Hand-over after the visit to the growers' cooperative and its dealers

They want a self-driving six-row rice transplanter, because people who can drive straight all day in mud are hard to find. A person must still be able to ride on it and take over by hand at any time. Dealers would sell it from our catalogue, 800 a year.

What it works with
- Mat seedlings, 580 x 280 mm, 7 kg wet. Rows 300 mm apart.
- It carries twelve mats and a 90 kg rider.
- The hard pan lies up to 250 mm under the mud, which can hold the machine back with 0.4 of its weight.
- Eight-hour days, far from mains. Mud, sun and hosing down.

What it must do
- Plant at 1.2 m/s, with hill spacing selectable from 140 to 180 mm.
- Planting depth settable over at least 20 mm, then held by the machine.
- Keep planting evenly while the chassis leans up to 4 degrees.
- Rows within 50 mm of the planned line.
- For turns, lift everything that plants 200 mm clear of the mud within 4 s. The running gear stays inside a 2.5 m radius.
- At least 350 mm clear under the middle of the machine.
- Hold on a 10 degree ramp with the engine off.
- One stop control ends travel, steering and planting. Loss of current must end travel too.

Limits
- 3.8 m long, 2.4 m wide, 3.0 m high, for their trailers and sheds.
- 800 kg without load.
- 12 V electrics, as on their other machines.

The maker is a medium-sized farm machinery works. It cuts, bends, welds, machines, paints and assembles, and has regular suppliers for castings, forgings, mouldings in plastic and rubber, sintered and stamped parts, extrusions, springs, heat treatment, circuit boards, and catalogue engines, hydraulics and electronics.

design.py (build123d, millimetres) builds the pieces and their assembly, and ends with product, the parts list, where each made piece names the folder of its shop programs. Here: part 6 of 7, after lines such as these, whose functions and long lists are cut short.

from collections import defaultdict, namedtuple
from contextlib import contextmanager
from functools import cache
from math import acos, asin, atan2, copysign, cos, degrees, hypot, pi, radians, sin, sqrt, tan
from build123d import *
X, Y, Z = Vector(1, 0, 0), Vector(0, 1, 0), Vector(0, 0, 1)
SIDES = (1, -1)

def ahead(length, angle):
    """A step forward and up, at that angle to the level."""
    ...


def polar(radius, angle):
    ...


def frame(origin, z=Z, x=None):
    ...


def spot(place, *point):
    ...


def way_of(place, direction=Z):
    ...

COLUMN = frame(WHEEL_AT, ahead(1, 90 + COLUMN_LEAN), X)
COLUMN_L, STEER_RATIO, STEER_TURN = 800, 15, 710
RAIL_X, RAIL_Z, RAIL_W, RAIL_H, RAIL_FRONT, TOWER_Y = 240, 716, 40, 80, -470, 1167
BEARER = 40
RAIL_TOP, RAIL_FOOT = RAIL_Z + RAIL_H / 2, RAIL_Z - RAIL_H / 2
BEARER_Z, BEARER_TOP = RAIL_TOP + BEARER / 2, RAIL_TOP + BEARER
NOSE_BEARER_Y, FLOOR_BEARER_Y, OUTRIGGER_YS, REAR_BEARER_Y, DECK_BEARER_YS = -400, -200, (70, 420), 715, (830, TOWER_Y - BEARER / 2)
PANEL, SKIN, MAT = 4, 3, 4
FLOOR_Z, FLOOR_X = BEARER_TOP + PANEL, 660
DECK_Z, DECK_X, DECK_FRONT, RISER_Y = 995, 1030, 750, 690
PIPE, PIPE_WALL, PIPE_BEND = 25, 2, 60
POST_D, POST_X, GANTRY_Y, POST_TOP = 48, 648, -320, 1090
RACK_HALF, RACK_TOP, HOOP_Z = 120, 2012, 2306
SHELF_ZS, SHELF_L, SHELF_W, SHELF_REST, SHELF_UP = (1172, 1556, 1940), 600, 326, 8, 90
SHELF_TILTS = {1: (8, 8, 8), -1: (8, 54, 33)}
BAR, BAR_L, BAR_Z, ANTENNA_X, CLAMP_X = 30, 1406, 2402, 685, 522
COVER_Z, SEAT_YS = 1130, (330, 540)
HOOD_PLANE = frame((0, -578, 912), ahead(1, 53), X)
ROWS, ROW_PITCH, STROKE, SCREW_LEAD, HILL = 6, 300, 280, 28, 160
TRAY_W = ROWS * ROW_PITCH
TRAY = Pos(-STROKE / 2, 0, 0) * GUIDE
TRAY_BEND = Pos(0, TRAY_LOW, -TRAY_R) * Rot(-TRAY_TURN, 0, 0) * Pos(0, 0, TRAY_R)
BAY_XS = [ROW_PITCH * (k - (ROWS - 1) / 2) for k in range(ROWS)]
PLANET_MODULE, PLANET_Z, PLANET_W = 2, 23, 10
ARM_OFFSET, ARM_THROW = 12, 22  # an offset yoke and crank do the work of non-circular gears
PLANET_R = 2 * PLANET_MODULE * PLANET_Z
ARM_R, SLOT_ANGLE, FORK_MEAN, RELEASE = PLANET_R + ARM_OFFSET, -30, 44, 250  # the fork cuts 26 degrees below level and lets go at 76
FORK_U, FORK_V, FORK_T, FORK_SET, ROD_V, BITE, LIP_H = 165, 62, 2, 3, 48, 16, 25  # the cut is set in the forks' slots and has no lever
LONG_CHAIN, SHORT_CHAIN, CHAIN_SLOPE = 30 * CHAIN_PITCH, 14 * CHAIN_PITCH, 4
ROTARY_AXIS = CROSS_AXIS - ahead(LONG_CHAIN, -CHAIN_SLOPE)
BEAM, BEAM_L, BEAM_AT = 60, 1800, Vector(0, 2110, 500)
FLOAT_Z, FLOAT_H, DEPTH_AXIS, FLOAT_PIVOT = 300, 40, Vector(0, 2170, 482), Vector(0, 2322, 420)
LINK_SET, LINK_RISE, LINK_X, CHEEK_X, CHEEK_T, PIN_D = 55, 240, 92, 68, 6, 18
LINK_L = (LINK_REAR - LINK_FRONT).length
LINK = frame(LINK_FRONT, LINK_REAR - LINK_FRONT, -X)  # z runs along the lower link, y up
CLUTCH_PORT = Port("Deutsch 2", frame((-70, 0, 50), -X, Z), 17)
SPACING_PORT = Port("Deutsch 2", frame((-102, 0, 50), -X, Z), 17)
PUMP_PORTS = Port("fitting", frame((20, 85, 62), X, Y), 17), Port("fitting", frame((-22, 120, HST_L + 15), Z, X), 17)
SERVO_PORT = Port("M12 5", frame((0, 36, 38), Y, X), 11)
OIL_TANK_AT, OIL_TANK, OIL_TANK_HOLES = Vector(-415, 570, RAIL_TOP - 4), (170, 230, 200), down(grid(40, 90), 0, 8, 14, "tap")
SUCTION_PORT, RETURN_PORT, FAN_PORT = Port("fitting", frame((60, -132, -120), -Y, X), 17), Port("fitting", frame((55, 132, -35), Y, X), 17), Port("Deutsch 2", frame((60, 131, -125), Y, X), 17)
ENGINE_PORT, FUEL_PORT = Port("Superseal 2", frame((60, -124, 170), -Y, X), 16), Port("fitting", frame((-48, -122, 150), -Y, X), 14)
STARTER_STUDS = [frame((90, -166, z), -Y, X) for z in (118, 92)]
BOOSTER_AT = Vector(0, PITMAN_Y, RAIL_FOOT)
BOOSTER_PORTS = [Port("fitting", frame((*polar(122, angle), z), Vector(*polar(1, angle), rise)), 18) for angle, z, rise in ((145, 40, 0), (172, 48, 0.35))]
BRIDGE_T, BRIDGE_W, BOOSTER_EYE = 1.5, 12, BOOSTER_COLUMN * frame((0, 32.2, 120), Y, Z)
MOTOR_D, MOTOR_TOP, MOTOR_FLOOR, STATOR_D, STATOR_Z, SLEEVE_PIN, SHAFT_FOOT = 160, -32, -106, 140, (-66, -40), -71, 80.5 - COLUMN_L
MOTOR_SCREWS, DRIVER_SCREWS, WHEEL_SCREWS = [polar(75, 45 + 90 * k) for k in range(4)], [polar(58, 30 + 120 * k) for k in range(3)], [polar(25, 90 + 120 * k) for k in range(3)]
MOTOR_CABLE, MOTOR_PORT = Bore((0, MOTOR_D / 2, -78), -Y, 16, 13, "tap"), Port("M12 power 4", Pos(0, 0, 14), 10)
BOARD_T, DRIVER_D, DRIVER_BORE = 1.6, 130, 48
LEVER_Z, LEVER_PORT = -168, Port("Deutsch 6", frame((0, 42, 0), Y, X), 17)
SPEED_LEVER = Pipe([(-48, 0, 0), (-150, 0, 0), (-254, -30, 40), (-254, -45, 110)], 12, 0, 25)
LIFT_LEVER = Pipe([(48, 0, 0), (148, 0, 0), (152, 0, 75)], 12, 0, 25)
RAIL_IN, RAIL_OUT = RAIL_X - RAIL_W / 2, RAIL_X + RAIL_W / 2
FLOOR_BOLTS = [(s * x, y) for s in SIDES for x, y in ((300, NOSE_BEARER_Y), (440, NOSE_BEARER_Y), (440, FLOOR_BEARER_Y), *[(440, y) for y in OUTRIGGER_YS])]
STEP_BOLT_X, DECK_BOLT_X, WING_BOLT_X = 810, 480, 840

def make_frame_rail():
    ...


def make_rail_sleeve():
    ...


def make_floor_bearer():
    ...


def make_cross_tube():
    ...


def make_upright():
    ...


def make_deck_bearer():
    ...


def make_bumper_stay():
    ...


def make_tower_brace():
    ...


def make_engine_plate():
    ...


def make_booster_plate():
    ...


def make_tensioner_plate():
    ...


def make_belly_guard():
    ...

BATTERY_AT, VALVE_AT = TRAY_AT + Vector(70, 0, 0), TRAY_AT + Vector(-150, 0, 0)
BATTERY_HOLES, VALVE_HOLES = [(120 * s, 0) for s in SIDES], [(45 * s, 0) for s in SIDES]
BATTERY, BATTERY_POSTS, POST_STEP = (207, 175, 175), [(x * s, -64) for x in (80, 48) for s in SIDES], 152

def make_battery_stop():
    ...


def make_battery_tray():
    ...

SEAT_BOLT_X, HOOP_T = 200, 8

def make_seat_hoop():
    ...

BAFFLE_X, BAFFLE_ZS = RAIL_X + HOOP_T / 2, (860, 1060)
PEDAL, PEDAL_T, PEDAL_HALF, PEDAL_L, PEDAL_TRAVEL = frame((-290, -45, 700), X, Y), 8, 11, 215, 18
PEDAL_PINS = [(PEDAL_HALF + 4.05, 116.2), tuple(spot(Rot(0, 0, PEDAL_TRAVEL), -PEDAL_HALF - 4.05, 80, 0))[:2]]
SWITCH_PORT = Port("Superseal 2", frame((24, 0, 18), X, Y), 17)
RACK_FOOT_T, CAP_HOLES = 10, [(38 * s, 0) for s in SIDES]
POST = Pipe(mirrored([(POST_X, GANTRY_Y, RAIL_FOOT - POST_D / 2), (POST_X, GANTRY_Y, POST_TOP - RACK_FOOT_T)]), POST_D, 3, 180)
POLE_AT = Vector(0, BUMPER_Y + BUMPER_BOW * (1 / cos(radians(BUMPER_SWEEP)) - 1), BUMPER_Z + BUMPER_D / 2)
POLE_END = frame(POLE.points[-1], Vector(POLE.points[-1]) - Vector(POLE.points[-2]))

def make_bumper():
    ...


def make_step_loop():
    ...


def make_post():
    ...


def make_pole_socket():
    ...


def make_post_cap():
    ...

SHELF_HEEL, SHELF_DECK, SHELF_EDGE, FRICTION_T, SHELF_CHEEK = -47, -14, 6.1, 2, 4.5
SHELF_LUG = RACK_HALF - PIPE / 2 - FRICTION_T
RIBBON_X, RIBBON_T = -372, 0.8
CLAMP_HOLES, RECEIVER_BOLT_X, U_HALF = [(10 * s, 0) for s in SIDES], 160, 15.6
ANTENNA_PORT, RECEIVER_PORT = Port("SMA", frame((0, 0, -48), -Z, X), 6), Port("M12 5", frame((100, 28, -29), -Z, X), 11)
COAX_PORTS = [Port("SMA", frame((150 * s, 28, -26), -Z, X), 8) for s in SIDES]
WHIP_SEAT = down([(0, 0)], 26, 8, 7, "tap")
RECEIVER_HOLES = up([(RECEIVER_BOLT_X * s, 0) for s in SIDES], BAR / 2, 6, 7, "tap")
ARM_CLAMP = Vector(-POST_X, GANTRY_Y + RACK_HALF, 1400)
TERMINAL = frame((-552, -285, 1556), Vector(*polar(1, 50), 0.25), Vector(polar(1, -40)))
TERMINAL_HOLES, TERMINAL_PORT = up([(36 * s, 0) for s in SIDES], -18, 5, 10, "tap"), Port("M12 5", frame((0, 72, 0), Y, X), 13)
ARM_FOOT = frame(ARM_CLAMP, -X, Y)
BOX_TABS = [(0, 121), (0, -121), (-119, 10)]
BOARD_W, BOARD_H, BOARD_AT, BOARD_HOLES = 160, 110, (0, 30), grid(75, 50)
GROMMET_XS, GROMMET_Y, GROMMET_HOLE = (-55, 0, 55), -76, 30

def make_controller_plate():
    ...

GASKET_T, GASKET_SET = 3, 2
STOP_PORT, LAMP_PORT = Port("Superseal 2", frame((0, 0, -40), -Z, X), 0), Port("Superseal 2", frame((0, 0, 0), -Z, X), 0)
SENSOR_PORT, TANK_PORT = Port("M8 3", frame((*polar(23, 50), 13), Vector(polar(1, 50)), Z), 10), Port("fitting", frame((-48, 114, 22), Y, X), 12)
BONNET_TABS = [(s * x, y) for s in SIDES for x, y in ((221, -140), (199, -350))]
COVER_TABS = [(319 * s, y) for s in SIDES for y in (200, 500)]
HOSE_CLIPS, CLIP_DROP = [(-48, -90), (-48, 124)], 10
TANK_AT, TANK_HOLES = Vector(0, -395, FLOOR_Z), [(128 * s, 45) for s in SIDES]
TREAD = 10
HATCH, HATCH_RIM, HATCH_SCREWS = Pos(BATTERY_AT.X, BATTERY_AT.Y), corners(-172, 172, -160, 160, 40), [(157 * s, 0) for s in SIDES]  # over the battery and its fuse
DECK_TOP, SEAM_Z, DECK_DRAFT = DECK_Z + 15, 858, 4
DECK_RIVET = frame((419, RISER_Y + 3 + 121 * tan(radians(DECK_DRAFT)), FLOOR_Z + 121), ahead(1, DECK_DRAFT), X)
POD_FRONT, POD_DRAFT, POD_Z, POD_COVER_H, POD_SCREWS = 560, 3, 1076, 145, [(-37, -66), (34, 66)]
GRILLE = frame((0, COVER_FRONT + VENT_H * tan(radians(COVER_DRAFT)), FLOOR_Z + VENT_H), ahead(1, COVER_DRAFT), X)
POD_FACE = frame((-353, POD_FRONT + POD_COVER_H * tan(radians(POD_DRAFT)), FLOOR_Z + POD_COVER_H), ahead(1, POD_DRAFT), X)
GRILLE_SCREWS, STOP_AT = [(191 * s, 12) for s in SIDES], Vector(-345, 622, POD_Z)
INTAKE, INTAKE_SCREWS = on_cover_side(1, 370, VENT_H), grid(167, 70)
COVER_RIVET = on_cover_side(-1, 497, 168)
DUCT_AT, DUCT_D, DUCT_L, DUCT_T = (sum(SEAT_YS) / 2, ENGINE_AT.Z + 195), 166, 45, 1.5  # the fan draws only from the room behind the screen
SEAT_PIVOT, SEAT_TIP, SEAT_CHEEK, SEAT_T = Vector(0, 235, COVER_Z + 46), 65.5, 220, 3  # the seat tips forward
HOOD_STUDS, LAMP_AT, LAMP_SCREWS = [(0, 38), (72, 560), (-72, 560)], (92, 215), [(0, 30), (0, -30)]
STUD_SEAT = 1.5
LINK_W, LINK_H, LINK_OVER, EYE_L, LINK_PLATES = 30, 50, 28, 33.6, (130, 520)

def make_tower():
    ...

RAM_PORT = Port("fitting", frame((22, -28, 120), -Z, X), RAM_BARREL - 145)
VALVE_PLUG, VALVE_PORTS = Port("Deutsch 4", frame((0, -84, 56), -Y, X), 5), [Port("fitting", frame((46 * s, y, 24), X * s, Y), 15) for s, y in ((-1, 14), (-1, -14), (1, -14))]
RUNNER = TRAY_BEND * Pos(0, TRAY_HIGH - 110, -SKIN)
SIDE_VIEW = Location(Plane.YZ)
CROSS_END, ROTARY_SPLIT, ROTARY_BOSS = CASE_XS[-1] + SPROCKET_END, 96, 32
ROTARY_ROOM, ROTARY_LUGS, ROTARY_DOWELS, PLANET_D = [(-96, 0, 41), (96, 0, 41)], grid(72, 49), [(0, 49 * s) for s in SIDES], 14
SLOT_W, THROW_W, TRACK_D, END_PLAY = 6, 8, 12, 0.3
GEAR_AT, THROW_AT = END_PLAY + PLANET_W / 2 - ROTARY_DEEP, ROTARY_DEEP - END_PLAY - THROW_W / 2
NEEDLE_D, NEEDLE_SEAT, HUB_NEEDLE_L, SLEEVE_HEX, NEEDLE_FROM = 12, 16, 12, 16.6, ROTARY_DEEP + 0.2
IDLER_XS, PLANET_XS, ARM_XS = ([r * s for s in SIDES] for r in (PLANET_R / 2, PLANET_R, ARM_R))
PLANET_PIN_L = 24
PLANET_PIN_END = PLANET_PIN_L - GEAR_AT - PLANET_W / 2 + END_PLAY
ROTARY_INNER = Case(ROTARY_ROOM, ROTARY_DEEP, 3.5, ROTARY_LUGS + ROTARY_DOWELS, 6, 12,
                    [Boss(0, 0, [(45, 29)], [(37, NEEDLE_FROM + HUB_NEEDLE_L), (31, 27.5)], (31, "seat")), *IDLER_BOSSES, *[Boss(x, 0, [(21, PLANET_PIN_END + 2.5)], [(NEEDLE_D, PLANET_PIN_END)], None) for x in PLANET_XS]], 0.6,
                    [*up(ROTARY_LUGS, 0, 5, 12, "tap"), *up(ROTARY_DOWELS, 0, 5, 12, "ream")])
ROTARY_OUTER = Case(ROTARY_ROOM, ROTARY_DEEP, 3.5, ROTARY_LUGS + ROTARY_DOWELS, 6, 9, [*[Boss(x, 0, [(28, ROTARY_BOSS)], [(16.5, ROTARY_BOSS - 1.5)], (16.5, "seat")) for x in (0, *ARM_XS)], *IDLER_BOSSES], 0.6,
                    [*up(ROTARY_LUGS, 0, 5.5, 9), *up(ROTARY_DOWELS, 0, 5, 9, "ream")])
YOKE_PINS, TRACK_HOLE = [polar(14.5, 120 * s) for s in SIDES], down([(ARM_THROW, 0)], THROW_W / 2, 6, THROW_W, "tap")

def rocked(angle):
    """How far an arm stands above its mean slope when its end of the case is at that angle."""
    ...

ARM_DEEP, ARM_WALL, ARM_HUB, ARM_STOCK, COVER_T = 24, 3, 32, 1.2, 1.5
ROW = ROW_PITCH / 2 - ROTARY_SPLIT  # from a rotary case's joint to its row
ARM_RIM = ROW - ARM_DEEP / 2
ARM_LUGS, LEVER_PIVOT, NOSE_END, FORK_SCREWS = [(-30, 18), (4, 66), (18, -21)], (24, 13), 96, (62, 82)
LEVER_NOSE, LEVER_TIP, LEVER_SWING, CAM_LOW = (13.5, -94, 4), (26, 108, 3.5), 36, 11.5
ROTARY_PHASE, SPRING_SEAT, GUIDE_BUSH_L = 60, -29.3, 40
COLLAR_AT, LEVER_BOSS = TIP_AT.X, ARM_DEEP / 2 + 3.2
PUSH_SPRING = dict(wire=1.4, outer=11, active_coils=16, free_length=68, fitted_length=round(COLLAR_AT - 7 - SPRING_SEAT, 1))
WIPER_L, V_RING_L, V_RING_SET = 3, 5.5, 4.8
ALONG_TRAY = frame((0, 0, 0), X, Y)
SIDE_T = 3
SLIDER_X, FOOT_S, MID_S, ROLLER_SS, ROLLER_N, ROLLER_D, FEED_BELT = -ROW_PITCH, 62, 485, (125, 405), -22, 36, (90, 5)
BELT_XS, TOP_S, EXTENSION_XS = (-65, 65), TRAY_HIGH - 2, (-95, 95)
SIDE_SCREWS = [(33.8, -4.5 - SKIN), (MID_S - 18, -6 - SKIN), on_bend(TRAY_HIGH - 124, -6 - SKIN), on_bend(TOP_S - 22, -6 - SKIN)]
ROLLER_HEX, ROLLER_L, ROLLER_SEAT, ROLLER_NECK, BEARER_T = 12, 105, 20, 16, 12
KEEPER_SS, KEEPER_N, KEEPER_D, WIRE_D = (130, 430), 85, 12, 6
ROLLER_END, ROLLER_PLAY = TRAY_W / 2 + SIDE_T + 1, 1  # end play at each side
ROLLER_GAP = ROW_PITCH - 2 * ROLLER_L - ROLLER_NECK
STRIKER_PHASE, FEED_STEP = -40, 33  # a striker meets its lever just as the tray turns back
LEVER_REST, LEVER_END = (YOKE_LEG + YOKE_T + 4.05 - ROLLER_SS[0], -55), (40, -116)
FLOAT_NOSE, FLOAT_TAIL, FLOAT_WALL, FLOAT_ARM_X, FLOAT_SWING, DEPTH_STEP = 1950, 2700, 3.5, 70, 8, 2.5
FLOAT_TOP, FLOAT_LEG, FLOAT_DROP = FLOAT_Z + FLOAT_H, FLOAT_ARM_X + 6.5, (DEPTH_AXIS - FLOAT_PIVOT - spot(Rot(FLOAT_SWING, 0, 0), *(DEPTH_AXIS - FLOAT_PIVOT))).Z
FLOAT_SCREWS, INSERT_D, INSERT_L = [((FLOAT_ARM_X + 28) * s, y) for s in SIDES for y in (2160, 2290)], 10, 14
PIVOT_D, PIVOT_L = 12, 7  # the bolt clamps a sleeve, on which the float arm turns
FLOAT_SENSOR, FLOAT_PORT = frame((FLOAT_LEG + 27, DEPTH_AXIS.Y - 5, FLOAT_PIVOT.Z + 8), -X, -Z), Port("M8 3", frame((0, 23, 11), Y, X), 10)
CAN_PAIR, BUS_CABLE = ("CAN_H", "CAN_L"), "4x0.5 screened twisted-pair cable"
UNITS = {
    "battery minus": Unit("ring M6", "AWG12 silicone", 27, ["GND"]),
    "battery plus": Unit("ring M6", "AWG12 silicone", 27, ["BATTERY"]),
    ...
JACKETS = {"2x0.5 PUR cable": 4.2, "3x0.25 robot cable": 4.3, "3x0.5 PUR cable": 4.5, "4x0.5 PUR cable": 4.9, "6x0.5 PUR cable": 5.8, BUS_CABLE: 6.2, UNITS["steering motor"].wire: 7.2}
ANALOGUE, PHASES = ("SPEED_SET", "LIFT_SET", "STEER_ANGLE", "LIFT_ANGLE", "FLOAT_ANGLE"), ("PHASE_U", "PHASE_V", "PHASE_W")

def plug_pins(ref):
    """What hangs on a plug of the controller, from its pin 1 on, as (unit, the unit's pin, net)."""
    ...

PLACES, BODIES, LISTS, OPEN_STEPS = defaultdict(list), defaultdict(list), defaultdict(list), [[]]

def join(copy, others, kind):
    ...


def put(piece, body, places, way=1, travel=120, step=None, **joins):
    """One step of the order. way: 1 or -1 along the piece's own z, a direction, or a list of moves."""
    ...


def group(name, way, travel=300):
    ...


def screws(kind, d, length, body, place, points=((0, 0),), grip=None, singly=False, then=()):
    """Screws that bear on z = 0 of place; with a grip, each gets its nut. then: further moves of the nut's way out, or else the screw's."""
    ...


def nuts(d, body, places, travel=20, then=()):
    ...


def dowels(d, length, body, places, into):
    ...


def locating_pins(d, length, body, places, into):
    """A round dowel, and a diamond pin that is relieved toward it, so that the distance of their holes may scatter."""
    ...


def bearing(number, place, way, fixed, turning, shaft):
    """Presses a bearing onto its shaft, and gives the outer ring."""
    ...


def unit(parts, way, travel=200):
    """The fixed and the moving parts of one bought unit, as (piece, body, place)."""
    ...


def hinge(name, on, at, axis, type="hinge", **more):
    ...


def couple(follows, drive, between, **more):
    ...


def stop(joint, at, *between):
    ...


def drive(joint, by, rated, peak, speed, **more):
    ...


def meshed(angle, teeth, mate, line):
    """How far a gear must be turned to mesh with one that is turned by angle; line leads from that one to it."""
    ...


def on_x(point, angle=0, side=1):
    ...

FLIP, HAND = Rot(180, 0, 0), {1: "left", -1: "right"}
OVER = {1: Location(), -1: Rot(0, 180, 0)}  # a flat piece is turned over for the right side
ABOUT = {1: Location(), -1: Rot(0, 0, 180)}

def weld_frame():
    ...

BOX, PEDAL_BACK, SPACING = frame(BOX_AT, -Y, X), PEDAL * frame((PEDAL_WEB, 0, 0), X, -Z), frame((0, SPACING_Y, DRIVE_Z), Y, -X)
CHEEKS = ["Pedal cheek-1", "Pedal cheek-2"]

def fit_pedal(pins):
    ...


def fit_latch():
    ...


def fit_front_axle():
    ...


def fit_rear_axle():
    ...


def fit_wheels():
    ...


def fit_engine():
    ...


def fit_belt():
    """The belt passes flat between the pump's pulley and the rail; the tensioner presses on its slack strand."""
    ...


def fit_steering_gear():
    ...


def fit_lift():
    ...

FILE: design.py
def rotary_case(row, middle, s, rotary, chain_half_copy):
    p, root = "planter roll", on_x(middle, ROTARY_PHASE, s)
    place = root * Pos(0, 0, ROTARY_SPLIT)
    hub = put("Sun hub", p, on_x(middle, CHAIN_SLOPE, s), press=chain_half_copy)
    put("Hub seal", p, place * Pos(0, 0, -ROTARY_INNER.bosses[0].tiers[0][1] - V_RING_SET), travel=60, press=hub)
    seated = lambda half, xs: [half * Pos(x, 0, NEEDLE_FROM) for x in xs]
    with group(f"rotary case {row}", X * s, 70):
        case = put("Rotary case", rotary, place * FLIP)
        put("Hub bearing", rotary, seated(place * FLIP, [0]), -1, 30, press=case)
        put("Pin bearing", rotary, seated(place * FLIP, IDLER_XS), -1, 30, press=case)
        dowels(NEEDLE_D, PLANET_PIN_L, rotary, [place * Pos(x, 0, -PLANET_PIN_END) for x in PLANET_XS], case)
        locating_pins(5, 16, rotary, [place * Pos(*at, -9) for at in ROTARY_DOWELS], case)
    sun = put("Sun gear", p, on_x(spot(place, 0, 0, GEAR_AT), SLOT_ANGLE), s, 50, press=hub)
    ends = {f"{row}{letter}": ROTARY_PHASE + 180 * k for k, letter in enumerate("ab")}
    at = lambda angle, r, z: spot(place, 0, 0, z) + Vector(0, *polar(r, angle))
    for name, angle in ends.items():
        idler, planet = hinge("idler " + name, rotary, at(angle, PLANET_R / 2, 0), X), hinge("planet " + name, rotary, at(angle, PLANET_R, GEAR_AT), X)
        turn = meshed(SLOT_ANGLE, PLANET_Z, PLANET_Z, Vector(0, *polar(1, angle)))
        with group(idler, X * s, 50):
            wheel = put("Idler gear", idler, on_x(at(angle, PLANET_R / 2, GEAR_AT), turn), -s, press=put("Idler pin", idler, on_x(at(angle, PLANET_R / 2, 0), turn, s)))
        with group(planet, X * s, 50):
            level = on_x(at(angle, PLANET_R, GEAR_AT), SLOT_ANGLE, s)
            gear = put("Planet gear", planet, level)
            put("Pin bearing", planet, level * Pos(0, 0, -PLANET_W / 2), -1, 15, press=gear)
            yoke = put("Planet yoke", planet, level * Pos(0, 0, (PLANET_W + SLOT_W) / 2))
            put("Spring pin", planet, [level * Pos(*pin, -PLANET_W / 2) for pin in YOKE_PINS], travel=20, press=[gear, yoke])
        couple(idler, rotary, [wheel, sun], ratio=1, planet=True)
        couple(planet, idler, [gear, wheel], ratio=-1)
    with group(f"rotary cover {row}", X * s, 80):
        cover = put("Rotary cover", rotary, place)
        put("Pin bearing", rotary, seated(place, IDLER_XS), -1, 30, press=cover)
        for name, angle in ends.items():
            arm, crank = hinge("arm " + name, rotary, at(angle, ARM_R, ARM_RIM), X), on_x(at(angle, ARM_R, THROW_AT), SLOT_ANGLE - rocked(angle))
            pin = spot(crank, ARM_THROW, 0, -s * THROW_W / 2)
            with group("crank " + name, X * -s, 90):
                put("Arm crank", arm, crank, -s, press=put("Planet shaft", arm, on_x(at(angle, ARM_R, 0), FORK_MEAN - rocked(angle), s)))
                put("Track roller", arm, on_x(pin, side=-s), travel=12)
            LISTS["loops"].append({"between": ["planet " + name, arm], "type": "slot", "at": pin - X * s * SLOT_W / 2, "axis": X, "along": Vector(0, *polar(1, SLOT_ANGLE))})
    screws("Cap screw", 5, 20, rotary, place * Pos(0, 0, ROTARY_OUTER.lug_h), ROTARY_LUGS, singly=True)
    screws("Washer bolt", 8, 20, rotary, place * Pos(0, 0, ROTARY_BOSS))
    for name, angle in ends.items():
        fit_arm(name, at(angle, ARM_R, 0), s, angle, rotary, cover)


def fit_arm(name, planet_at, s, angle, rotary, cover):
    """angle: where this end of the case stands."""
    along, arm = ahead(1, rocked(angle) - FORK_MEAN), "arm " + name
    phase = angle + rocked(angle) - RELEASE - rocked(RELEASE)
    rim, middle = frame(planet_at + X * s * ARM_RIM, X * s, along), frame(planet_at + X * s * ROW, -X, along)
    line = middle * frame((0, ROD_V, 0), X, Y)
    lever = hinge("push lever " + name, arm, spot(middle, *LEVER_PIVOT), X, range=[0, LEVER_SWING])
    rod = hinge("push rod " + name, arm, spot(line, 0, 0, 70), along, "slide", range=[0, 16.5])
    with group(arm, [X * s * 70, (planet_at - ROTARY_AXIS - X * planet_at.X) * 1.5 + Y * 300]):
        body = put(HAND[s].title() + " arm", arm, rim)
        put("Guide bush", arm, line * Pos(0, 0, NOSE_END - WIPER_L - GUIDE_BUSH_L), press=body)
        put("Rod wiper", arm, line * Pos(0, 0, NOSE_END - WIPER_L), press=body)
        collar = put("Rod collar", rod, line * Pos(0, 0, COLLAR_AT), X * -s)
        spring = put("Push spring", arm, line * Pos(0, 0, COLLAR_AT - 7 - PUSH_SPRING["fitted_length"]), X * -s)
        with group(rod, along, 130):
            put("Pusher", rod, line, weld=put("Push rod", rod, line))
        finger = put("Push lever", lever, middle * Pos(*LEVER_PIVOT), X * -s)
        put("Lever pin", arm, frame(spot(middle, *LEVER_PIVOT), X * s), -1, press=body)
        with group("cam " + name, X * -s, 50):
            sleeve = put("Cam sleeve", rotary, on_x(planet_at, ROTARY_PHASE, s), press=cover)
            cam = put("Cam", rotary, middle * Rot(0, 0, -phase), X * s, press=sleeve)
        put("Arm cover", arm, middle * Pos(0, 0, s * (ARM_DEEP + COVER_T) / 2), X * -s)
        put("Arm seal", rotary, rim * Pos(0, 0, -COVER_T - V_RING_SET), -1, 40, press=sleeve)
        screws("Bolt", 4, 10, arm, rim * Pos(0, 0, -COVER_T) * FLIP, [(u, v * s) for u, v in ARM_LUGS])
        seat = middle * frame((0, FORK_V, 0), Y, X)
        put("Fork", arm, seat)
        screws("Button screw", 5, 8, arm, seat * Pos(0, 0, FORK_T), [(u, 0) for u in FORK_SCREWS])
    screws("Washer bolt", 6, 12, arm, rim * Pos(0, 0, ARM_HUB))
    LISTS["followers"].append({"joint": lever, "between": [finger, cam], "toward": 1})
    LISTS["followers"].append({"joint": rod, "between": [collar, finger], "toward": 1})
    LISTS["springs"].append({"copy": spring, "from": [arm, spot(line, 0, 0, SPRING_SEAT)], "to": [rod, spot(line, 0, 0, COLLAR_AT - 7)]})


def fit_float(number, place):
    body = hinge(f"float {number}", "depth", spot(place, *FLOAT_PIVOT), X, range=[-FLOAT_SWING, 0], holds_by="load")
    with group(body, [Y * 40, Z * -200]):
        put("Float", body, place * Pos(0, 0, FLOAT_Z + FLOAT_H / 2))
        put("Float insert", body, [place * Pos(*p, FLOAT_TOP) for p in FLOAT_SCREWS])
        bracket = put("Float bracket", body, place)
        put("Right float bracket", body, place)
        screws("Bolt", 6, 12, body, place * Pos(0, 0, FLOAT_TOP + 3), FLOAT_SCREWS)
        if number == 2:
            put("Lift magnet", body, frame((FLOAT_LEG + 3, FLOAT_SENSOR.position.Y, FLOAT_SENSOR.position.Z - FLOAT_DROP / 2), -X), -1, 20, glue=bracket)
    for s in SIDES:
        put("Pivot sleeve", body, place * on_x(FLOAT_PIVOT + X * s * FLOAT_LEG, side=-s), travel=15)
        screws("Bolt", 8, 20, body, place * on_x(FLOAT_PIVOT + X * s * (FLOAT_LEG + 3), side=s), grip=3 + PIVOT_L)
    for at in (0, -FLOAT_SWING):
        stop(body, at, bracket, "Depth shaft-1")


def build_tray(striker):
    """Builds the tray with its rollers and belts, and gives its two sides."""
    t = hinge("tray", "planter roll", spot(TRAY, 0, 34, -12), X, "slide", range=[0, STROKE], lifts_off=True)  # it rests on rail and shoes, and the yoke keeps it from jumping off
    off, out, under = way_of(TRAY), way_of(TRAY, X), Pos(0, 0, -SKIN) * ALONG_TRAY * Pos(0, 0, -TRAY_W / 2)
    axes = [TRAY * Pos(0, s, ROLLER_N) * ALONG_TRAY for s in ROLLER_SS]
    feed = hinge("mat feed", t, axes[0].position, -X, holds_by=["Drag washer-1", "Tray side-1"])  # the one-way clutch takes it along on each stroke of the lever
    idle, lever = hinge("upper rollers", t, axes[1].position, -X), hinge("feed lever", t, spot(axes[0], 0, 0, SLIDER_X), -X, range=[0, FEED_STEP + 1], holds_by="load")
    put("Tray bay", t, [TRAY * Pos(x, 0, 0) for x in BAY_XS])
    top = TRAY * TRAY_BEND * Pos(0, TOP_S, 0)
    for piece, place in (("Foot rail", TRAY), ("Tray rail", TRAY * Pos(0, MID_S, 0)), ("Top rail", top)):
        put(piece, t, place * under, -way_of(place))
    screws("Tapping screw", 4.8, 13, t, top, [(x, -10) for x in BAY_XS])
    put("Slide strip", t, TRAY * under, travel=TRAY_W + 20)
    put("Runner rail", t, TRAY * RUNNER * Pos(0, 0, SKIN) * under, -way_of(top))
    put("Tray extension", t, [top * Pos(x, 3, -SKIN) for x in BAY_XS])
    screws("Tapping screw", 4.8, 13, t, top, [(x + dx, 16) for x in BAY_XS for dx in EXTENSION_XS])
    belts = put("Feed belt", t, [TRAY * Pos(x + dx, 0, 0) * ALONG_TRAY for x in BAY_XS for dx in BELT_XS], -off)
    rollers = []
    for x in BAY_XS:
        on_both = lambda piece, z: [put(piece, body, axis * Pos(0, 0, x + z), travel=TRAY_W / 2 - x + ROW_PITCH) for body, axis in zip((feed, idle), axes)]
        rollers += on_both("Roller", -ROLLER_NECK / 2 - ROLLER_L)
        put("Roller bearer", t, TRAY * Pos(x, 0, 0) * ALONG_TRAY, -off)
        on_both("Roller journal", -ROLLER_NECK / 2)
        on_both("Roller", ROLLER_NECK / 2)
    screws("Tapping screw", 4.8, 19, t, TRAY, [(x, s) for x in BAY_XS for s in (FOOT_S, MID_S)])
    for body, axis in zip((feed, idle), axes):
        gaps = [x + ROW_PITCH / 2 for x in BAY_XS[:-1] if body != feed or x + ROW_PITCH / 2 != SLIDER_X]
        put("Roller spacer", body, [axis * Pos(0, 0, x - ROLLER_GAP / 2) for x in gaps], -off)
        if body == feed:
            place = axis * Pos(0, 0, SLIDER_X)
            with group("ratchet", -off):
                ring = unit([("Ratchet ring", lever, place), ("Ratchet hub", feed, place)], off)[0]
                plates = [put("Feed lever", lever, place * Pos(0, 0, 33 * s), s, press=ring) for s in SIDES]
                stop(lever, 0, dowels(8, 70, lever, place * Pos(*LEVER_REST, -35), plates), "Tray yoke-1")
            LISTS["followers"].append({"joint": lever, "between": [plates[0], striker], "toward": -1})  # the other striker works the other plate at the far end
        put("Roller shaft", body, axis * Pos(0, 0, -ROLLER_END), travel=TRAY_W + 50)
    couple(idle, feed, rollers[1::-1], belt=belts[0])
    with group("mat keeper", off):
        bars = put("Keeper bar", t, [TRAY * Pos(-TRAY_W / 2, s, KEEPER_N) * ALONG_TRAY for s in KEEPER_SS])
        put("Keeper wire", t, [TRAY * Pos(x + dx, 0, 0) for x in BAY_XS for dx in BELT_XS], -1, weld=bars)
    sides = []
    for s in SIDES:
        end = TRAY * frame((TRAY_W / 2 * s, 0, 0), X * s, Y)
        face = lambda points: [(a, b * s) for a, b in points]
        for body, at in zip((feed, idle), ROLLER_SS):
            put("Roller bush", body, end * Pos(at, ROLLER_N * s))
        sides.append(put("Tray side", t, TRAY * Pos((TRAY_W + SIDE_T) / 2 * s, 0, 0) * ALONG_TRAY, out * s))
        screws("Tapping screw", 4.8, 19, t, end * Pos(0, 0, SIDE_T), face(SIDE_SCREWS))
        screws("Bolt", 6, 16, t, end * Pos(0, 0, SIDE_T), face([(at, KEEPER_N) for at in KEEPER_SS]))
        lower, upper = (end * Pos(at, ROLLER_N * s, SIDE_T + 1) for at in ROLLER_SS)
        put("Drag washer", feed, lower * FLIP, -1)  # with its fellow it holds 4 N m against the mats' pull
        put("Drag disc", feed, lower)
        screws("Washer bolt", 6, 16, feed, lower * Pos(0, 0, 3))
        screws("Washer bolt", 6, 12, idle, upper)
    return sides


def fit_controller():
    c, board = "chassis", BOX * Pos(*BOARD_AT)
    for piece, x in zip(("Cable grommet", "Loom grommet", "Loom grommet"), GROMMET_XS):
        put(piece, c, BOX * Pos(x, GROMMET_Y), snap="Controller plate-1")
    put("Board spacer", c, [board * Pos(*p) for p in BOARD_HOLES])
    put("Controller board", c, board * Pos(0, 0, 5))
    screws("Pan screw", 3, 12, c, board * Pos(0, 0, 5 + BOARD_T), BOARD_HOLES)

def fit_body():
    c = "chassis"
    put("Battery", c, Pos(BATTERY_AT), travel=220)
    put("Battery strap", c, Pos(BATTERY_AT) * Location(Plane.XZ), Z, 220)
    screws("Bolt", 6, 16, c, Pos(BATTERY_AT + Z * 1.5), BATTERY_HOLES, 4.5)
    put("Lift valve", c, Pos(VALVE_AT), travel=220)
    screws("Cap screw", 6, 20, c, Pos(VALVE_AT + Z * 8), VALVE_HOLES, 11)
    put("Oil tank", c, Pos(OIL_TANK_AT), -1)
    screws("Bolt", 8, 16, c, Pos(OIL_TANK_AT + Z * 4), [b.at[:2] for b in OIL_TANK_HOLES])
    with group("air baffle", X, 200):
        put("Air duct", c, on_x((BAFFLE_X - DUCT_L / 2, *DUCT_AT)), -1, weld=put("Air baffle", c, on_x((BAFFLE_X, 0, 0))))
    screws("Bolt", 6, 12, c, on_x((BAFFLE_X + DUCT_T, 0, 0)), [(y, z) for y in SEAT_YS for z in BAFFLE_ZS])
    pins = dowels(8, 16, c, [PEDAL * Pos(*p, 8) * FLIP for p in PEDAL_PINS], CHEEKS)
    with group("floor", Z, 500):
        put("Floor", c, Location())
        put("Fuel tank", c, Pos(TANK_AT))
        screws("Washer bolt", 6, 20, c, Pos(TANK_AT + Z * 6), TANK_HOLES, 6 + PANEL)
        put("Hose clip", c, [Pos(*p, BEARER_TOP) for p in HOSE_CLIPS], -1, snap="Floor-1")
    fit_pedal(pins)
    with group("bonnet", Z, 400):
        put("Bonnet", c, Location())
        for s in SIDES:
            lamp = HOOD_PLANE * Pos(LAMP_AT[0] * s, LAMP_AT[1])
            put("Head lamp", c, lamp)
            screws("Cap screw", 4, 12, c, lamp * Pos(0, 0, 3), LAMP_SCREWS, 3 + SKIN, then=[Z * -500])
        rings = put("Hood grommet", c, [HOOD_PLANE * Pos(*p) for p in HOOD_STUDS], snap="Bonnet-1")
    with group("hood", way_of(HOOD_PLANE), 60):  # it pulls off by hand to fill the tank
        hood = put("Hood", c, HOOD_PLANE)
        for p, ring in zip(HOOD_STUDS, rings):
            put("Hood stud", c, HOOD_PLANE * Pos(*p, STUD_SEAT), -1, 15, snap=ring)
        for s in SIDES:
            put(HAND[s].title() + " lens", c, HOOD_PLANE, glue=hood)
    for x, y in BONNET_TABS:
        screws("Bolt", 6, 16, c, Pos(x, y, FLOOR_Z + SKIN), grip=SKIN + PANEL, then=[Vector(copysign(RAIL_OUT + 40, x) - x, -15), Z * -600])
    put("Rear deck", c, Location(), [Vector(0, -26, 26), Z * 700])
    put("Trim rivet", c, DECK_RIVET, travel=15, snap="Rear deck-1")
    put("Deck mat", c, Pos(0, 0, DECK_TOP + MAT / 2))
    put("Well nut", c, [HATCH * Pos(*p, DECK_TOP) for p in HATCH_SCREWS], snap="Rear deck-1")
    put("Battery hatch", c, HATCH * Pos(0, 0, DECK_TOP))
    screws("Button screw", 5, 16, c, HATCH * Pos(0, 0, DECK_TOP + MAT), HATCH_SCREWS)
    screws("Washer bolt", 6, 70, c, Pos(0, 0, DECK_TOP + MAT), [(DECK_BOLT_X * s, y) for s in SIDES for y in DECK_BEARER_YS], DECK_TOP + MAT - DECK_Z + BEARER)
    for piece, z in (("Front mat", FLOOR_Z + MAT / 2), ("Floor mat", FLOOR_Z + MAT / 2), ("Step tread", BEARER_TOP + TREAD / 2), ("Deck tread", DECK_Z + TREAD / 2)):
        put(piece, c, [Pos(0, 0, z) * OVER[s] for s in SIDES], Z)
    for x, y in FLOOR_BOLTS:
        screws("Washer bolt", 6, 60, c, Pos(x, y, FLOOR_Z + MAT), grip=MAT + PANEL + BEARER, then=[Y * 150, Z * -700] if y == OUTRIGGER_YS[0] else ())
    screws("Washer bolt", 6, 60, c, Pos(0, 0, BEARER_TOP + TREAD), [(STEP_BOLT_X * s, y) for s in SIDES for y in (FLOOR_BEARER_Y, *OUTRIGGER_YS)], TREAD + BEARER)
    screws("Washer bolt", 6, 60, c, Pos(0, 0, DECK_Z + TREAD), [(WING_BOLT_X * s, y) for s in SIDES for y in DECK_BEARER_YS], TREAD + BEARER)
    fit_latch()
    with group("engine cover", Z, 450):
        put("Stop button", c, Pos(STOP_AT), snap=put("Engine cover", c, Location()))
        put("Grille", c, GRILLE * Pos(0, 0, -PANEL - 1.5), [Y * 60, Z * -300])
        put("Intake screen", c, INTAKE)
        put("Pod cover", c, POD_FACE)
        for place, points in ((GRILLE, GRILLE_SCREWS), (INTAKE * Pos(0, 0, 1.5), INTAKE_SCREWS), (POD_FACE * Pos(0, 0, 1.5), POD_SCREWS)):
            screws("Button screw", 6, 16, c, place, points, 1.5 + PANEL, then=[Z * -300])
        put("Trim rivet", c, COVER_RIVET, travel=15, snap="Engine cover-1")
    screws("Bolt", 6, 16, c, Pos(0, 0, FLOOR_Z + SKIN), COVER_TABS, SKIN + PANEL)
    fit_seat()
    pole = Pos(POLE_AT) * Rot(0, 0, 90)
    with group("centre pole", Z, 25):
        put("Centre pole", c, pole)
        put("Pole tip", c, pole * POLE_END)


def fit_seat():
    c, top = "chassis", Pos(0, 0, COVER_Z + SEAT_T)
    brackets = put("Seat bracket", c, [Pos(0, sum(SEAT_YS) / 2, COVER_Z) * ABOUT[s] * Location(Plane.XZ) for s in SIDES], Z)
    screws("Bolt", 8, 16, c, top, [(SEAT_BOLT_X * s, SEAT_YS[0]) for s in SIDES])
    buffers = put("Seat buffer", c, [top * Pos(SEAT_BOLT_X * s, SEAT_YS[1]) for s in SIDES])
    with group("seat", Z):
        base = put("Seat base", "seat", Location())
        put("Seat", "seat", Location(), overmould=put("Seat pan", "seat", Location(), weld=base))
    rings = put("Friction washer", c, [on_x(SEAT_PIVOT + X * s * (SEAT_CHEEK - 0.25), side=s) for s in SIDES], -Y)
    for s in SIDES:
        screws("Bolt", 8, 20, c, on_x(SEAT_PIVOT + X * s * (SEAT_CHEEK + FRICTION_T + SEAT_T), side=s), grip=2 * SEAT_T + FRICTION_T, then=[Y * -100])
    hinge("seat", c, SEAT_PIVOT, X, range=[0, SEAT_TIP], holds_by=[rings[0], base])
    stop("seat", 0, base, buffers[0])
    stop("seat", SEAT_TIP, base, brackets[0])


def fit_steering_wheel():
    c, turning, at = "chassis", "steering", lambda z: COLUMN * Pos(0, 0, z)
    pipe = put("Column tube", c, at(110 - COLUMN_L), travel=600, glue="Steering booster-1")  # retaining compound
    with group("levers", way_of(COLUMN)):
        names = {-1: "speed lever", 1: "lift lever"}
        parts = unit([("Lever unit", c, at(LEVER_Z)), *[("Lever spindle", names[s], at(LEVER_Z) * frame((0, 0, 0), X * s)) for s in SIDES]], Z)
        join(parts[0], pipe, "clamp")
        for s, spindle_copy, size, grip in zip(SIDES, parts[1:], (LIFT_LEVER, SPEED_LEVER), ("Lever knob", "Speed grip")):
            hinge(names[s], c, spot(COLUMN, 45 * s, 0, LEVER_Z), X, range=[-25, 25], holds_by=[parts[0], spindle_copy])
            end, before = Vector(size.points[-1]), Vector(size.points[-2])
            put(grip, names[s], at(LEVER_Z) * frame(end, end - before, Y.cross(end - before)), press=put(names[s].capitalize(), names[s], at(LEVER_Z), X * s))
    with group("steering motor", way_of(COLUMN), 700):
        housing = put("Motor housing", c, COLUMN)
        put("Board spacer", c, [at(MOTOR_FLOOR) * Pos(*p) for p in DRIVER_SCREWS])
        put("Driver board", c, at(MOTOR_FLOOR + 5))
        screws("Pan screw", 3, 12, c, at(MOTOR_FLOOR + 5 + BOARD_T), DRIVER_SCREWS)
        put("Motor socket", c, COLUMN * frame(MOTOR_CABLE.at, Y, X))
        stator = put("Steering stator", c, at(STATOR_Z[0]), glue=housing)
        with group("steering rotor", way_of(COLUMN), 750):
            sleeve = put("Motor sleeve", turning, COLUMN)
            rotor = put("Steering rotor", turning, at(STATOR_Z[0]), glue=sleeve)
            put("Encoder ring", turning, at(-95), -1, glue=sleeve)
            join(bearing("6005", at(MOTOR_FLOOR - 12), -1, c, turning, sleeve), housing, "press")
            ring = bearing("6005", at(MOTOR_TOP - 4), 1, c, turning, sleeve)
            put("Steering shaft", turning, at(80.5 - COLUMN_L), -1, 150, press=sleeve)
        with group("motor cover", way_of(COLUMN), 120):
            put("Motor cover", c, COLUMN, press=ring)
            put("Cover ring", c, at(MOTOR_TOP - 2), -1, 20)
        screws("Cap screw", 4, 12, c, at(MOTOR_TOP + 5), MOTOR_SCREWS)
    for s in SIDES:
        screws("Set screw", 6, 10, c, COLUMN * frame((27 * s, 0, -135), X * s))
    drive(turning, [stator, rotor], 10, 20, 600)
    put("Wheel boss", turning, COLUMN)
    screws("Washer bolt", 8, 20, turning, at(-2))
    with group("steering wheel", way_of(COLUMN)):
        put("Steering wheel", turning, COLUMN, overmould=put("Wheel spider", turning, COLUMN))
    screws("Bolt", 6, 16, turning, at(2), WHEEL_SCREWS)


def fit_gantry():
    c, middle = "chassis", Pos(0, GANTRY_Y, BAR_Z)
    with group("gantry", Z, 600):
        racks = [put("Rack", c, Pos(POST_X * s, GANTRY_Y, 0), weld=put("Rack foot", c, Pos(POST_X * s, GANTRY_Y, POST_TOP))) for s in SIDES]
        hoop = put("Hoop", c, Location(), weld=racks)
    for s, rack in zip(SIDES, racks):
        screws("Bolt", 10, 35, c, Pos(POST_X * s, GANTRY_Y, POST_TOP + RACK_FOOT_T), CAP_HOLES, 2 * RACK_FOOT_T)
        for k, (z, tilt) in enumerate(zip(SHELF_ZS, SHELF_TILTS[s])):
            pivot = Vector(POST_X * s, GANTRY_Y, z)
            discs = put("Friction washer", c, [frame(pivot + Y * e * (SHELF_LUG - 0.25), Y * e) for e in SIDES], X * s)
            body = f"{HAND[s]} shelf {k + 1}"
            shelf = put("Shelf", body, Pos(pivot) * ABOUT[s] * Rot(0, -tilt, 0), X * s)
            hinge(body, c, pivot, Y * -s, range=[SHELF_REST - tilt, SHELF_UP - tilt - 5 * (s < 0 and k == 0)], holds_by=[discs[0], shelf])
            stop(body, SHELF_REST - tilt, shelf, rack)
            for e in SIDES:
                screws("Bolt", 8, 45, c, frame(pivot + Y * e * (RACK_HALF + PIPE / 2), Y * e), grip=PIPE + FRICTION_T + 4, then=[X * s * -60, Y * -600])
        centre = Vector(CLAMP_X * s, GANTRY_Y, HOOP_Z)
        put("Bar bracket", c, Pos(centre) * SIDE_VIEW, -Y)
        put("U bolt", c, frame(centre, Y, Z), clamp=hoop)
        nuts(6, c, [frame(centre + Vector(0, -PIPE / 2 - 3, U_HALF * e), -Y) for e in SIDES])
    with group("antenna bar", Z):
        beam = put("Antenna bar", c, middle * on_x((-BAR_L / 2, 0, 0)))
        put("Receiver", c, middle)
        screws("Bolt", 6, 35, c, middle * Pos(0, 0, -BAR / 2) * FLIP, [b.at[:2] for b in RECEIVER_HOLES])
        put("Whip aerial", c, middle * Pos(*WHIP_SEAT[0].at))
        put("Satellite antenna", c, [middle * Pos(ANTENNA_X * s, 0, BAR / 2) for s in SIDES])
        nuts(10, c, [middle * Pos(ANTENNA_X * s, 0, -BAR / 2) * FLIP for s in SIDES])
        for s in SIDES:
            put("Bar plug", c, middle * on_x((BAR_L / 2 * s, 0, 0), side=s), press=beam)
    for s in SIDES:
        put("Bar cap", c, middle * Pos(CLAMP_X * s, 0, BAR / 2))
        screws("Bolt", 6, 50, c, middle * Pos(CLAMP_X * s, 0, BAR / 2 + 5), CLAMP_HOLES, BAR + 8)
    put("Ribbon", c, Pos(RIBBON_X, GANTRY_Y, HOOP_Z), step={"in_place": "tied"}, tie=hoop)
    with group("terminal", X):
        put("Ball arm", c, Pos(ARM_CLAMP))
        put("Terminal", c, TERMINAL)
        screws("Cap screw", 5, 10, c, TERMINAL * Pos(0, 0, -23) * FLIP, [b.at[:2] for b in TERMINAL_HOLES])
    put("U bolt", c, ARM_FOOT, clamp=racks[1])
    nuts(6, c, [ARM_FOOT * Pos(U_HALF * e, 0, -PIPE / 2 - 3) * FLIP for e in SIDES], 12, [Z * -60])
    put("Controller gasket", c, BOX * Pos(0, 0, (GASKET_SET - GASKET_T) / 2))
    put("Controller cover", c, BOX * Pos(0, 0, GASKET_SET))
    screws("Pan screw", 4, 10, c, BOX * Pos(0, 0, GASKET_SET + SKIN), BOX_TABS)


def build_up():
    weld_frame()
    fit_engine()
    fit_front_axle()
    fit_rear_axle()
    fit_belt()
    fit_steering_gear()
    fit_lift()
    fit_controller()
    fit_body()
    fit_steering_wheel()
    fit_gantry()
    fit_wheels()


def parents_first(joints):
    on = {j["name"]: j["on"] for j in joints}
    depth = lambda name: 1 + depth(on[name]) if name in on else 0
    return sorted(joints, key=lambda j: depth(j["name"]))


# ==== Harnesses and hoses

COLOURS = {"GND": "black", "BATTERY": "red", "KEY": "red", "+12V": "orange", "+5V": "violet", "STEERING": "red", "ACTUATOR": "red", "COILS": "brown", "CAN_H": "white", "CAN_L": "blue", **dict.fromkeys(ANALOGUE, "green")}


def place_of(copy):
    piece, number = copy.rsplit("-", 1)
    return PLACES[piece][int(number) - 1]


def plugged(copy, port, **more):
    mouth = place_of(copy) * port.mouth
    return {"on": copy, "by": port.plug, "at": mouth.position, "out": way_of(mouth), "row": way_of(mouth, X), **more}


def ringed(copy, place):
    """A ring terminal on a stud along z, whose wire leaves along x."""
    face = place_of(copy) * place
    return {"on": copy, "by": "ring M6", "at": face.position, "out": way_of(face, X), "row": way_of(face)}


def on_battery(post):
    return ringed("Battery-1", frame((*BATTERY_POSTS[post], POST_STEP), Z, -Y))


def tie(copy, at, along):
    return {"tie": copy, "at": Vector(at), "along": along}


def on_post(s, bend, around):
    """A place on the post's bend, so many degrees down it and round it from its outside toward the rear."""
    (u, v), (out, back) = polar(1, -bend), polar(1, around)
    middle, normal = Vector((POST_X - POST.radius) * s, GANTRY_Y, POST_Z + POST.radius) + Vector(u * s, 0, v) * POST.radius, Vector(u * s * out, back, v * out)
    return frame(middle + normal * POST_D / 2, normal, Vector(v * s, 0, -u))


LEG_X, LEG_Y, BEHIND_HOOP, POST_Z, SUCTION_X = POST_X - 16, GANTRY_Y + RACK_HALF, GANTRY_Y + 16, RAIL_FOOT - POST_D / 2, -365
BRIDGES = {
    **{f"{HAND[s]} post": ("Post-1", Pos(0, 0, 165) * on_post(s, 0, 90 - 10 * (1 + s))) for s in SIDES},
    **{f"post {k}": ("Post-1", on_post(-1, bend, 90)) for k, bend in ((5, 85), (6, 30))},
    **{f"{name} {k}": (rail, frame((RAIL_OUT * s, y, RAIL_FOOT + 14), X * s, Y)) for name, rail, s in (("rail", "Frame rail-1", 1), ("valve", "Frame rail-2", -1)) for k, y in enumerate((-170, 170, 395, 620), 1)},
    **{f"starter {k}": ("Frame rail-1", frame((RAIL_OUT, y, RAIL_TOP - 20), X, Y)) for k, y in ((1, 665), (2, 365))},
    **{f"cross {k}": ("Cross tube-1", frame((x, DECK_BEARER_YS[0] - BEARER / 2, BEARER_Z), -Y, X)) for k, x in ((1, 130), (2, -90))},
    **{f"upright {k}": (f"Upright-{k}", frame((RAIL_IN, y, 870), -X, Y)) for k, y in zip((1, 3), DECK_BEARER_YS)},
    "right rail": ("Frame rail-2", frame((-RAIL_X, 630, RAIL_TOP), Z, Y)),  # holds the stop button's lead off the silencer's shield
    "suction": ("Outrigger-5", frame((SUCTION_X, OUTRIGGER_YS[0], RAIL_TOP), -Z, Y)),
}
BEAM_BRIDGE = frame(BEAM_AT + Vector(190, -BEAM / 2, 0), -Y, X)


def tied_on(copy, place, off):
    return tie(copy, spot(place, 0, 0, off), way_of(place, X))


def bridged(d, *names):
    """The ties of a bundle, d across, on these bridges."""
    return {name: tied_on(f"Tie bridge-{list(BRIDGES).index(name) + 1}", BRIDGES[name][1], 9 + d / 2) for name in names}


def in_grommet(copy):
    return {"by": copy, "at": spot(place_of(copy), 0, 0, -2.5), "along": Y}


def in_box(x):
    return spot(BOX, x, -10, 75)


def loom(name, after, refs, ends, holds, runs):
    """A harness from these plugs of the controller to all that hangs on them."""
    wires, cables = [], {}
    for ref in refs:
        for k, (end, pin, net) in enumerate(plug_pins(ref), 1):
            size, colour = UNITS[end], COLOURS.get(net, "yellow")
            amps = 0.02 if net in (*CAN_PAIR, *ANALOGUE, "+5V") or (end, net) == ("levers", "GND") else size.amps
            if "cable" in size.wire:
                cables.setdefault(end, {"kind": size.wire, "d": JACKETS[size.wire], "from": ref, "to": end, "cores": []})["cores"].append([net, str(k), str(pin), colour + " AWG16" * (amps > 5), amps])
            else:
                wires.append([net, f"{ref}.{k}", f"{end}.{pin}", f"{size.wire} {colour}", amps])
    return {"name": name, "after": after, "ends": {**{ref: {"board": "Controller board-1", "ref": ref} for ref in refs}, **ends}, "holds": holds, "runs": runs, "wires": wires, "cables": list(cables.values())}


def ready_made(name, after, kind, d, start, end, holds, via):
    return {"name": name, "after": after, "ends": {"start": start, "end": end}, "holds": holds, "runs": [["start", *via, "end"]], "cables": [{"kind": kind, "d": d, "from": "start", "to": "end"}]}


def guidance_cables():
    holds = {"grommet": in_grommet("Cable grommet-1"), **bridged(6, "left post"), **{f"rack {k}": tie("Rack-1", (LEG_X, LEG_Y, 1240 + 210 * k), Z) for k in range(4)},
             "hoop 1": tie("Hoop-1", (POST_X, BEHIND_HOOP, 2180), Z), "hoop 2": tie("Hoop-1", (440, BEHIND_HOOP, HOOP_Z), X), "hoop 3": tie("Hoop-1", (260, BEHIND_HOOP, HOOP_Z), X)}
    yield loom("Receiver cable", "Ribbon-1", ["J3"], {"receiver": plugged("Receiver-1", RECEIVER_PORT)}, holds, [
        ["J3", 225, in_box(-60), "grommet", 165, (705, -290, 925), "left post", 290, (603, -240, 1095), "rack 0", 211, "rack 1", 211, "rack 2", 211, "rack 3", 338, (625, -245, 2030),
         "hoop 1", 295, (615, -300, 2275), "hoop 2", 181, "hoop 3", 200, (140, -292, 2288), "receiver"]])
    for k, s in enumerate(SIDES):
        holds = {name: tie("Antenna bar-1", (x * s, GANTRY_Y + BAR / 2 + 2, BAR_Z), X) for name, x in (("inner", 300), ("outer", 570))}
        yield ready_made(HAND[s].title() + " antenna cable", "Ribbon-1", "coax", 2.8, plugged("Receiver-1", COAX_PORTS[k]), plugged(f"Satellite antenna-{k + 1}", ANTENNA_PORT), holds,
                         [195, (185 * s, -292, 2335), "inner", 271, "outer", 175, (655 * s, -310, 2325)])


def front_loom():
    ends = {"steering motor": plugged("Motor socket-1", MOTOR_PORT, exit=-way_of(COLUMN), after="@steering motor"), "terminal": plugged("Terminal-1", TERMINAL_PORT, after="@terminal"),
            "actuator": plugged("Speed actuator-1", SERVO_PORT), "levers": plugged("Lever unit-1", LEVER_PORT, after="@levers"), "steering angle": plugged("Angle sensor-1", SENSOR_PORT),
            "left lamp": plugged("Head lamp-1", LAMP_PORT), "right lamp": plugged("Head lamp-2", LAMP_PORT), "brake switch": plugged("Brake switch-1", SWITCH_PORT),
            "J2": {"board": "Controller board-1", "ref": "J2", "amps": 13}}  # Mini-Fit Plus contacts
    holds = {"grommet": in_grommet("Loom grommet-1"), "post 1": tied_on("Post-1", on_post(1, 35, -10), 9), "post 2": tie("Post-1", (380, GANTRY_Y, POST_Z - 33), X), "post 3": tie("Post-1", (160, GANTRY_Y + 23, POST_Z - 23), X),
             "post 4": tie("Post-1", (-190, GANTRY_Y + 30, POST_Z), X), **bridged(6, "post 5", "post 6", "right post"),
             "rack": tie("Rack-2", (-LEG_X, LEG_Y, 1260), Z) | {"after": "@terminal"}, "neck": tied_on("Steering booster-1", Pos(BOOSTER_AT) * BOOSTER_EYE, 14.5),
             "column": tie("Column tube-1", spot(COLUMN, 0, 24, -245), way_of(COLUMN)) | {"after": "Column tube-1"},
             **{HAND[s] + " pad": {"by": "tape", "on": "Bonnet-1", "at": spot(HOOD_PLANE, LAMP_AT[0] * s, 340, -SKIN - 2.5), "along": way_of(HOOD_PLANE, Y)} for s in SIDES}}
    return loom("Front loom", "Brake switch-1", ["J2", "J4", "J5"], ends, holds, [
        ["J2", 220, in_box(8), "grommet"], ["J4", 225, in_box(-8), "grommet"], ["J5", 230, in_box(-26), "grommet"],
        ["grommet", 275, (765, -305, 880), (710, -322, 815), "post 1", 295, (560, -320, 640), "post 2", 222, "post 3"],
        ["post 3", 290, (80, -262, 690), (35, -210, 770), "neck", 440, spot(COLUMN, 0, 32, -450), "column"],
        ["post 3", 230, (95, -275, 690), (70, -295, 750), "steering angle"],
        ["column", 210, spot(COLUMN, 25, 60, -195), "steering motor"], ["column", 135, spot(COLUMN, -8, 90, -190), "levers"],
        *[["neck", 375, (70 * s, -235, 1060), HAND[s] + " pad", 145, spot(HOOD_PLANE, LAMP_AT[0] * s, 245, -38), HAND[s] + " lamp"] for s in SIDES],
        ["post 3", 355, "post 4"], ["post 4", 250, (-280, -232, 602), "actuator"], ["post 5", 465, (-500, -200, 690), (-450, 10, 715), "brake switch"],
        ["post 4", 296, "post 5", 174, "post 6", 265, (-660, -300, 800), "right post", 312, (-603, -240, 1095), "rack", 235, "terminal"]])


def rear_loom():
    ends = {"battery plus": on_battery(2), "battery minus": on_battery(3), "valve": plugged("Lift valve-1", VALVE_PLUG), "left clutch": plugged("Side clutch-1", CLUTCH_PORT), "right clutch": plugged("Side clutch-2", CLUTCH_PORT),
            "planting clutch": plugged("Spacing gearbox-1", SPACING_PORT), "engine": plugged("Engine-1", ENGINE_PORT), "stop button": plugged("Stop button-1", STOP_PORT), "lift angle": plugged("Lift sensor-1", SENSOR_PORT),
            "float angle": plugged("Float sensor-1", FLOAT_PORT), "cooler fan": plugged("Oil tank-1", FAN_PORT)}
    holds = {"grommet": in_grommet("Loom grommet-2"), "post 1": tied_on("Post-1", on_post(1, 42, 70), 9), "post 2": tie("Post-1", (400, GANTRY_Y + 33, POST_Z), X),
             **bridged(15, "rail 1", "rail 2", "rail 3", "rail 4", "cross 1"), **bridged(9, "cross 2"), **bridged(4, "right rail"), **bridged(7, "upright 1", "upright 3"),
             **{f"link {k}": tie("Link bar-2", spot(LINK, -LINK_X - LINK_W / 2 - 2.5, 0, z), way_of(LINK)) for k, z in ((1, 200), (2, LINK_L - 220))}, "beam": tied_on(f"Tie bridge-{len(BRIDGES) + 1}", BEAM_BRIDGE, 11)}
    return loom("Rear loom", "Oil tank-1", ["J1", "J6", "J7"], ends, holds, [
        ["J1", 215, in_box(68), "grommet"], ["J6", 230, in_box(38), "grommet"], ["J7", 225, in_box(52), "grommet"],
        ["grommet", 345, (815, -300, 880), (690, -305, 790), "post 1", 226, (500, -287, 652), "post 2", 225, (295, -265, 665), "rail 1", 346, (288, 0, 688), "rail 2", 227, "rail 3", 227, "rail 4", 340, (235, 735, 655), (175, 790, 720), "cross 1", 222, "cross 2"],
        ["rail 2", 410, (245, 228, 662), (110, 215, 800), "engine"], ["rail 4", 305, (225, 765, 600), "planting clutch"],
        ["rail 4", 400, (235, 710, 665), (205, 765, 790), "upright 1", 319, "upright 3", 195, (165, 1185, 895), (110, 1155, 915), "lift angle"],
        ["upright 3", 410, (190, 1240, 790), (125, 1320, 690), "link 1", 230, "link 2", 540, (170, 1860, 590), (255, 2020, 510), "beam", 160, (110, 2068, 460), "float angle"],
        ["cross 2", 375, (-195, 795, 665), (-320, 785, 630), "cooler fan"],
        ["cross 1", 262, (95, 805, 860), "battery plus"], ["cross 1", 288, (50, 805, 860), "battery minus"], ["cross 1", 288, (100, 825, 700), (118, 895, 590), "left clutch"],
        ["cross 2", 168, (-140, 800, 820), "valve"], ["cross 2", 288, (-125, 825, 700), (-120, 895, 590), "right clutch"],
        ["cross 2", 275, (-187, 770, 748), (-210, 705, 746), "right rail", 360, (-245, 590, 810), (-265, 600, 900), (-335, 622, 950), "stop button"]])


def starter_leads():
    ends = {"plus": on_battery(0), "minus": on_battery(1), "starter": ringed("Engine-1", STARTER_STUDS[0]), "earth": ringed("Engine-1", STARTER_STUDS[1])}
    return {"name": "Starter leads", "after": "Lift valve-1", "ends": ends, "holds": bridged(15, "starter 1", "starter 2"),
            "runs": [["plus", 425, (170, 840, 900), (265, 775, 775), "starter 1"], ["minus", 520, (40, 860, 925), (250, 780, 790), "starter 1"], {"via": ["starter 1", 302, "starter 2"], "cover": "sleeve"},
                     ["starter 2", 270, (262, 275, 778), "starter"], ["starter 2", 255, (262, 285, 768), "earth"]],
            "wires": [["STARTER", "plus.1", "starter.1", "16 mm2 red", 20], ["GND", "minus.1", "earth.1", "16 mm2 black", 20]]}


def motor_leads():
    size, back, tails = UNITS["steering motor"], place_of("Motor socket-1") * frame((0, 0, -11), -Z, X), COLUMN * frame((*polar(61, 250), STATOR_Z[0]), -Z, Vector(polar(1, 250)))
    leads = lambda copy, place: {"on": copy, "by": "lead", "at": place.position, "out": way_of(place), "row": way_of(place, X), "pitch": 3}
    yield {"name": "Socket leads", "after": "Motor socket-1", "ends": {"socket": leads("Motor socket-1", back), "J1": {"board": "Driver board-1", "ref": "J1"}}, "runs": [["socket", 39, "J1"]],
           "wires": [[net, f"socket.{k}", f"J1.{k}", f"AWG{22 if net in CAN_PAIR else 16} silicone {COLOURS[net]}", 0.02 if net in CAN_PAIR else size.amps] for k, net in enumerate(size.nets, 1)]}
    yield {"name": "Stator leads", "after": "Steering stator-1", "ends": {"stator": leads("Steering stator-1", tails), "J2": {"board": "Driver board-1", "ref": "J2"}}, "runs": [["stator", 110, spot(COLUMN, *polar(60, 215), -82), "J2"]],
           "wires": [[net, f"stator.{k}", f"J2.{k}", "AWG16 silicone " + colour, 10] for k, (net, colour) in enumerate(zip(PHASES, ("yellow", "green", "blue")), 1)]}


def hoses():
    """Oil runs from the gear pump through the steering booster to the lift valve, and from there to the ram, or back through cooler and tank."""
    oil = lambda name, *way, after="Lift valve-1": ready_made(name, after, "hydraulic hose DN6, 180 bar", 12, *way)
    yield oil("Pressure hose", plugged("Hydrostatic unit-1", PUMP_PORTS[0]), plugged("Steering booster-1", BOOSTER_PORTS[0]), {}, [140])
    yield oil("Valve hose", plugged("Steering booster-1", BOOSTER_PORTS[1]), plugged("Lift valve-1", VALVE_PORTS[0]), bridged(12, "valve 1", "valve 2", "valve 3", "valve 4"),
              [345, (-235, -330, 770), (-290, -275, 735), "valve 1", 375, (-318, -60, 680), (-322, 40, 678), "valve 2", 227, "valve 3", 227, "valve 4", 507, (-315, 800, 715), (-305, 950, 810)])
    yield oil("Return hose", plugged("Lift valve-1", VALVE_PORTS[1]), plugged("Oil tank-1", RETURN_PORT), {}, [410, (-290, 930, 835), (-360, 830, 750)], after="Oil tank-1")
    yield ready_made("Suction hose", "Oil tank-1", "suction hose DN12", 18, plugged("Hydrostatic unit-1", PUMP_PORTS[1]), plugged("Oil tank-1", SUCTION_PORT), bridged(18, "suction"), [355, (-300, -135, 760), (-360, -60, 745), "suction", 385])
    yield oil("Ram hose", plugged("Lift valve-1", VALVE_PORTS[2]), plugged("Ram barrel-1", RAM_PORT), {}, [425, (-50, 1040, 830), (-25, 1170, 855)])
    clips = {f"clip {k}": {"by": f"Hose clip-{k}", "at": (*p, BEARER_TOP - CLIP_DROP), "along": Y} for k, p in enumerate(HOSE_CLIPS, 1)}
    yield ready_made("Fuel hose", "@floor", "NBR fuel hose 10x5", 10, plugged("Fuel tank-1", TANK_PORT), plugged("Engine-1", FUEL_PORT), clips, [200, "clip 1", 216, "clip 2", 198])


if __name__ == "__main__":
    build_up()
    assembly = Compound(children=[
        *[at * make_floor_bearer() for at in PLACES["Floor bearer"]],  # Floor bearer
        *[at * make_frame_rail() for at in PLACES["Frame rail"]],  # Frame rail
        *[at * make_post() for at in PLACES["Post"]],  # Post
        *[at * make_engine_plate() for at in PLACES["Engine plate"]],  # Engine plate
        *[at * make_tensioner_plate() for at in PLACES["Tensioner plate"]],  # Tensioner plate
        *[at * make_seat_hoop() for at in PLACES["Seat hoop"]],  # Seat hoop
        *[at * make_cross_tube() for at in PLACES["Cross tube"]],  # Cross tube
        *[at * make_battery_tray() for at in PLACES["Battery tray"]],  # Battery tray
        *[at * make_battery_stop() for at in PLACES["Battery stop"]],  # Battery stop
        *[at * make_upright() for at in PLACES["Upright"]],  # Upright
        *[at * make_deck_bearer() for at in PLACES["Deck bearer"]],  # Deck bearer
        *[at * make_tower_brace() for at in PLACES["Tower brace"]],  # Tower brace
        *[at * make_rail_sleeve() for at in PLACES["Rail sleeve"]],  # Rail sleeve
        *[at * make_tower() for at in PLACES["Tower"]],  # Tower
        *[at * make_bumper_stay() for at in PLACES["Bumper stay"]],  # Bumper stay
        *[at * make_booster_plate() for at in PLACES["Booster plate"]],  # Booster plate
        *[at * make_bumper() for at in PLACES["Bumper"]],  # Bumper
        *[at * make_pole_socket() for at in PLACES["Pole socket"]],  # Pole socket
        *[at * make_step_loop() for at in PLACES["Step loop"]],  # Step loop
        *[at * make_belly_guard() for at in PLACES["Belly guard"]],  # Belly guard
        *[at * make_controller_plate() for at in PLACES["Controller plate"]],  # Controller plate
        *[at * make_post_cap() for at in PLACES["Post cap"]],  # Post cap
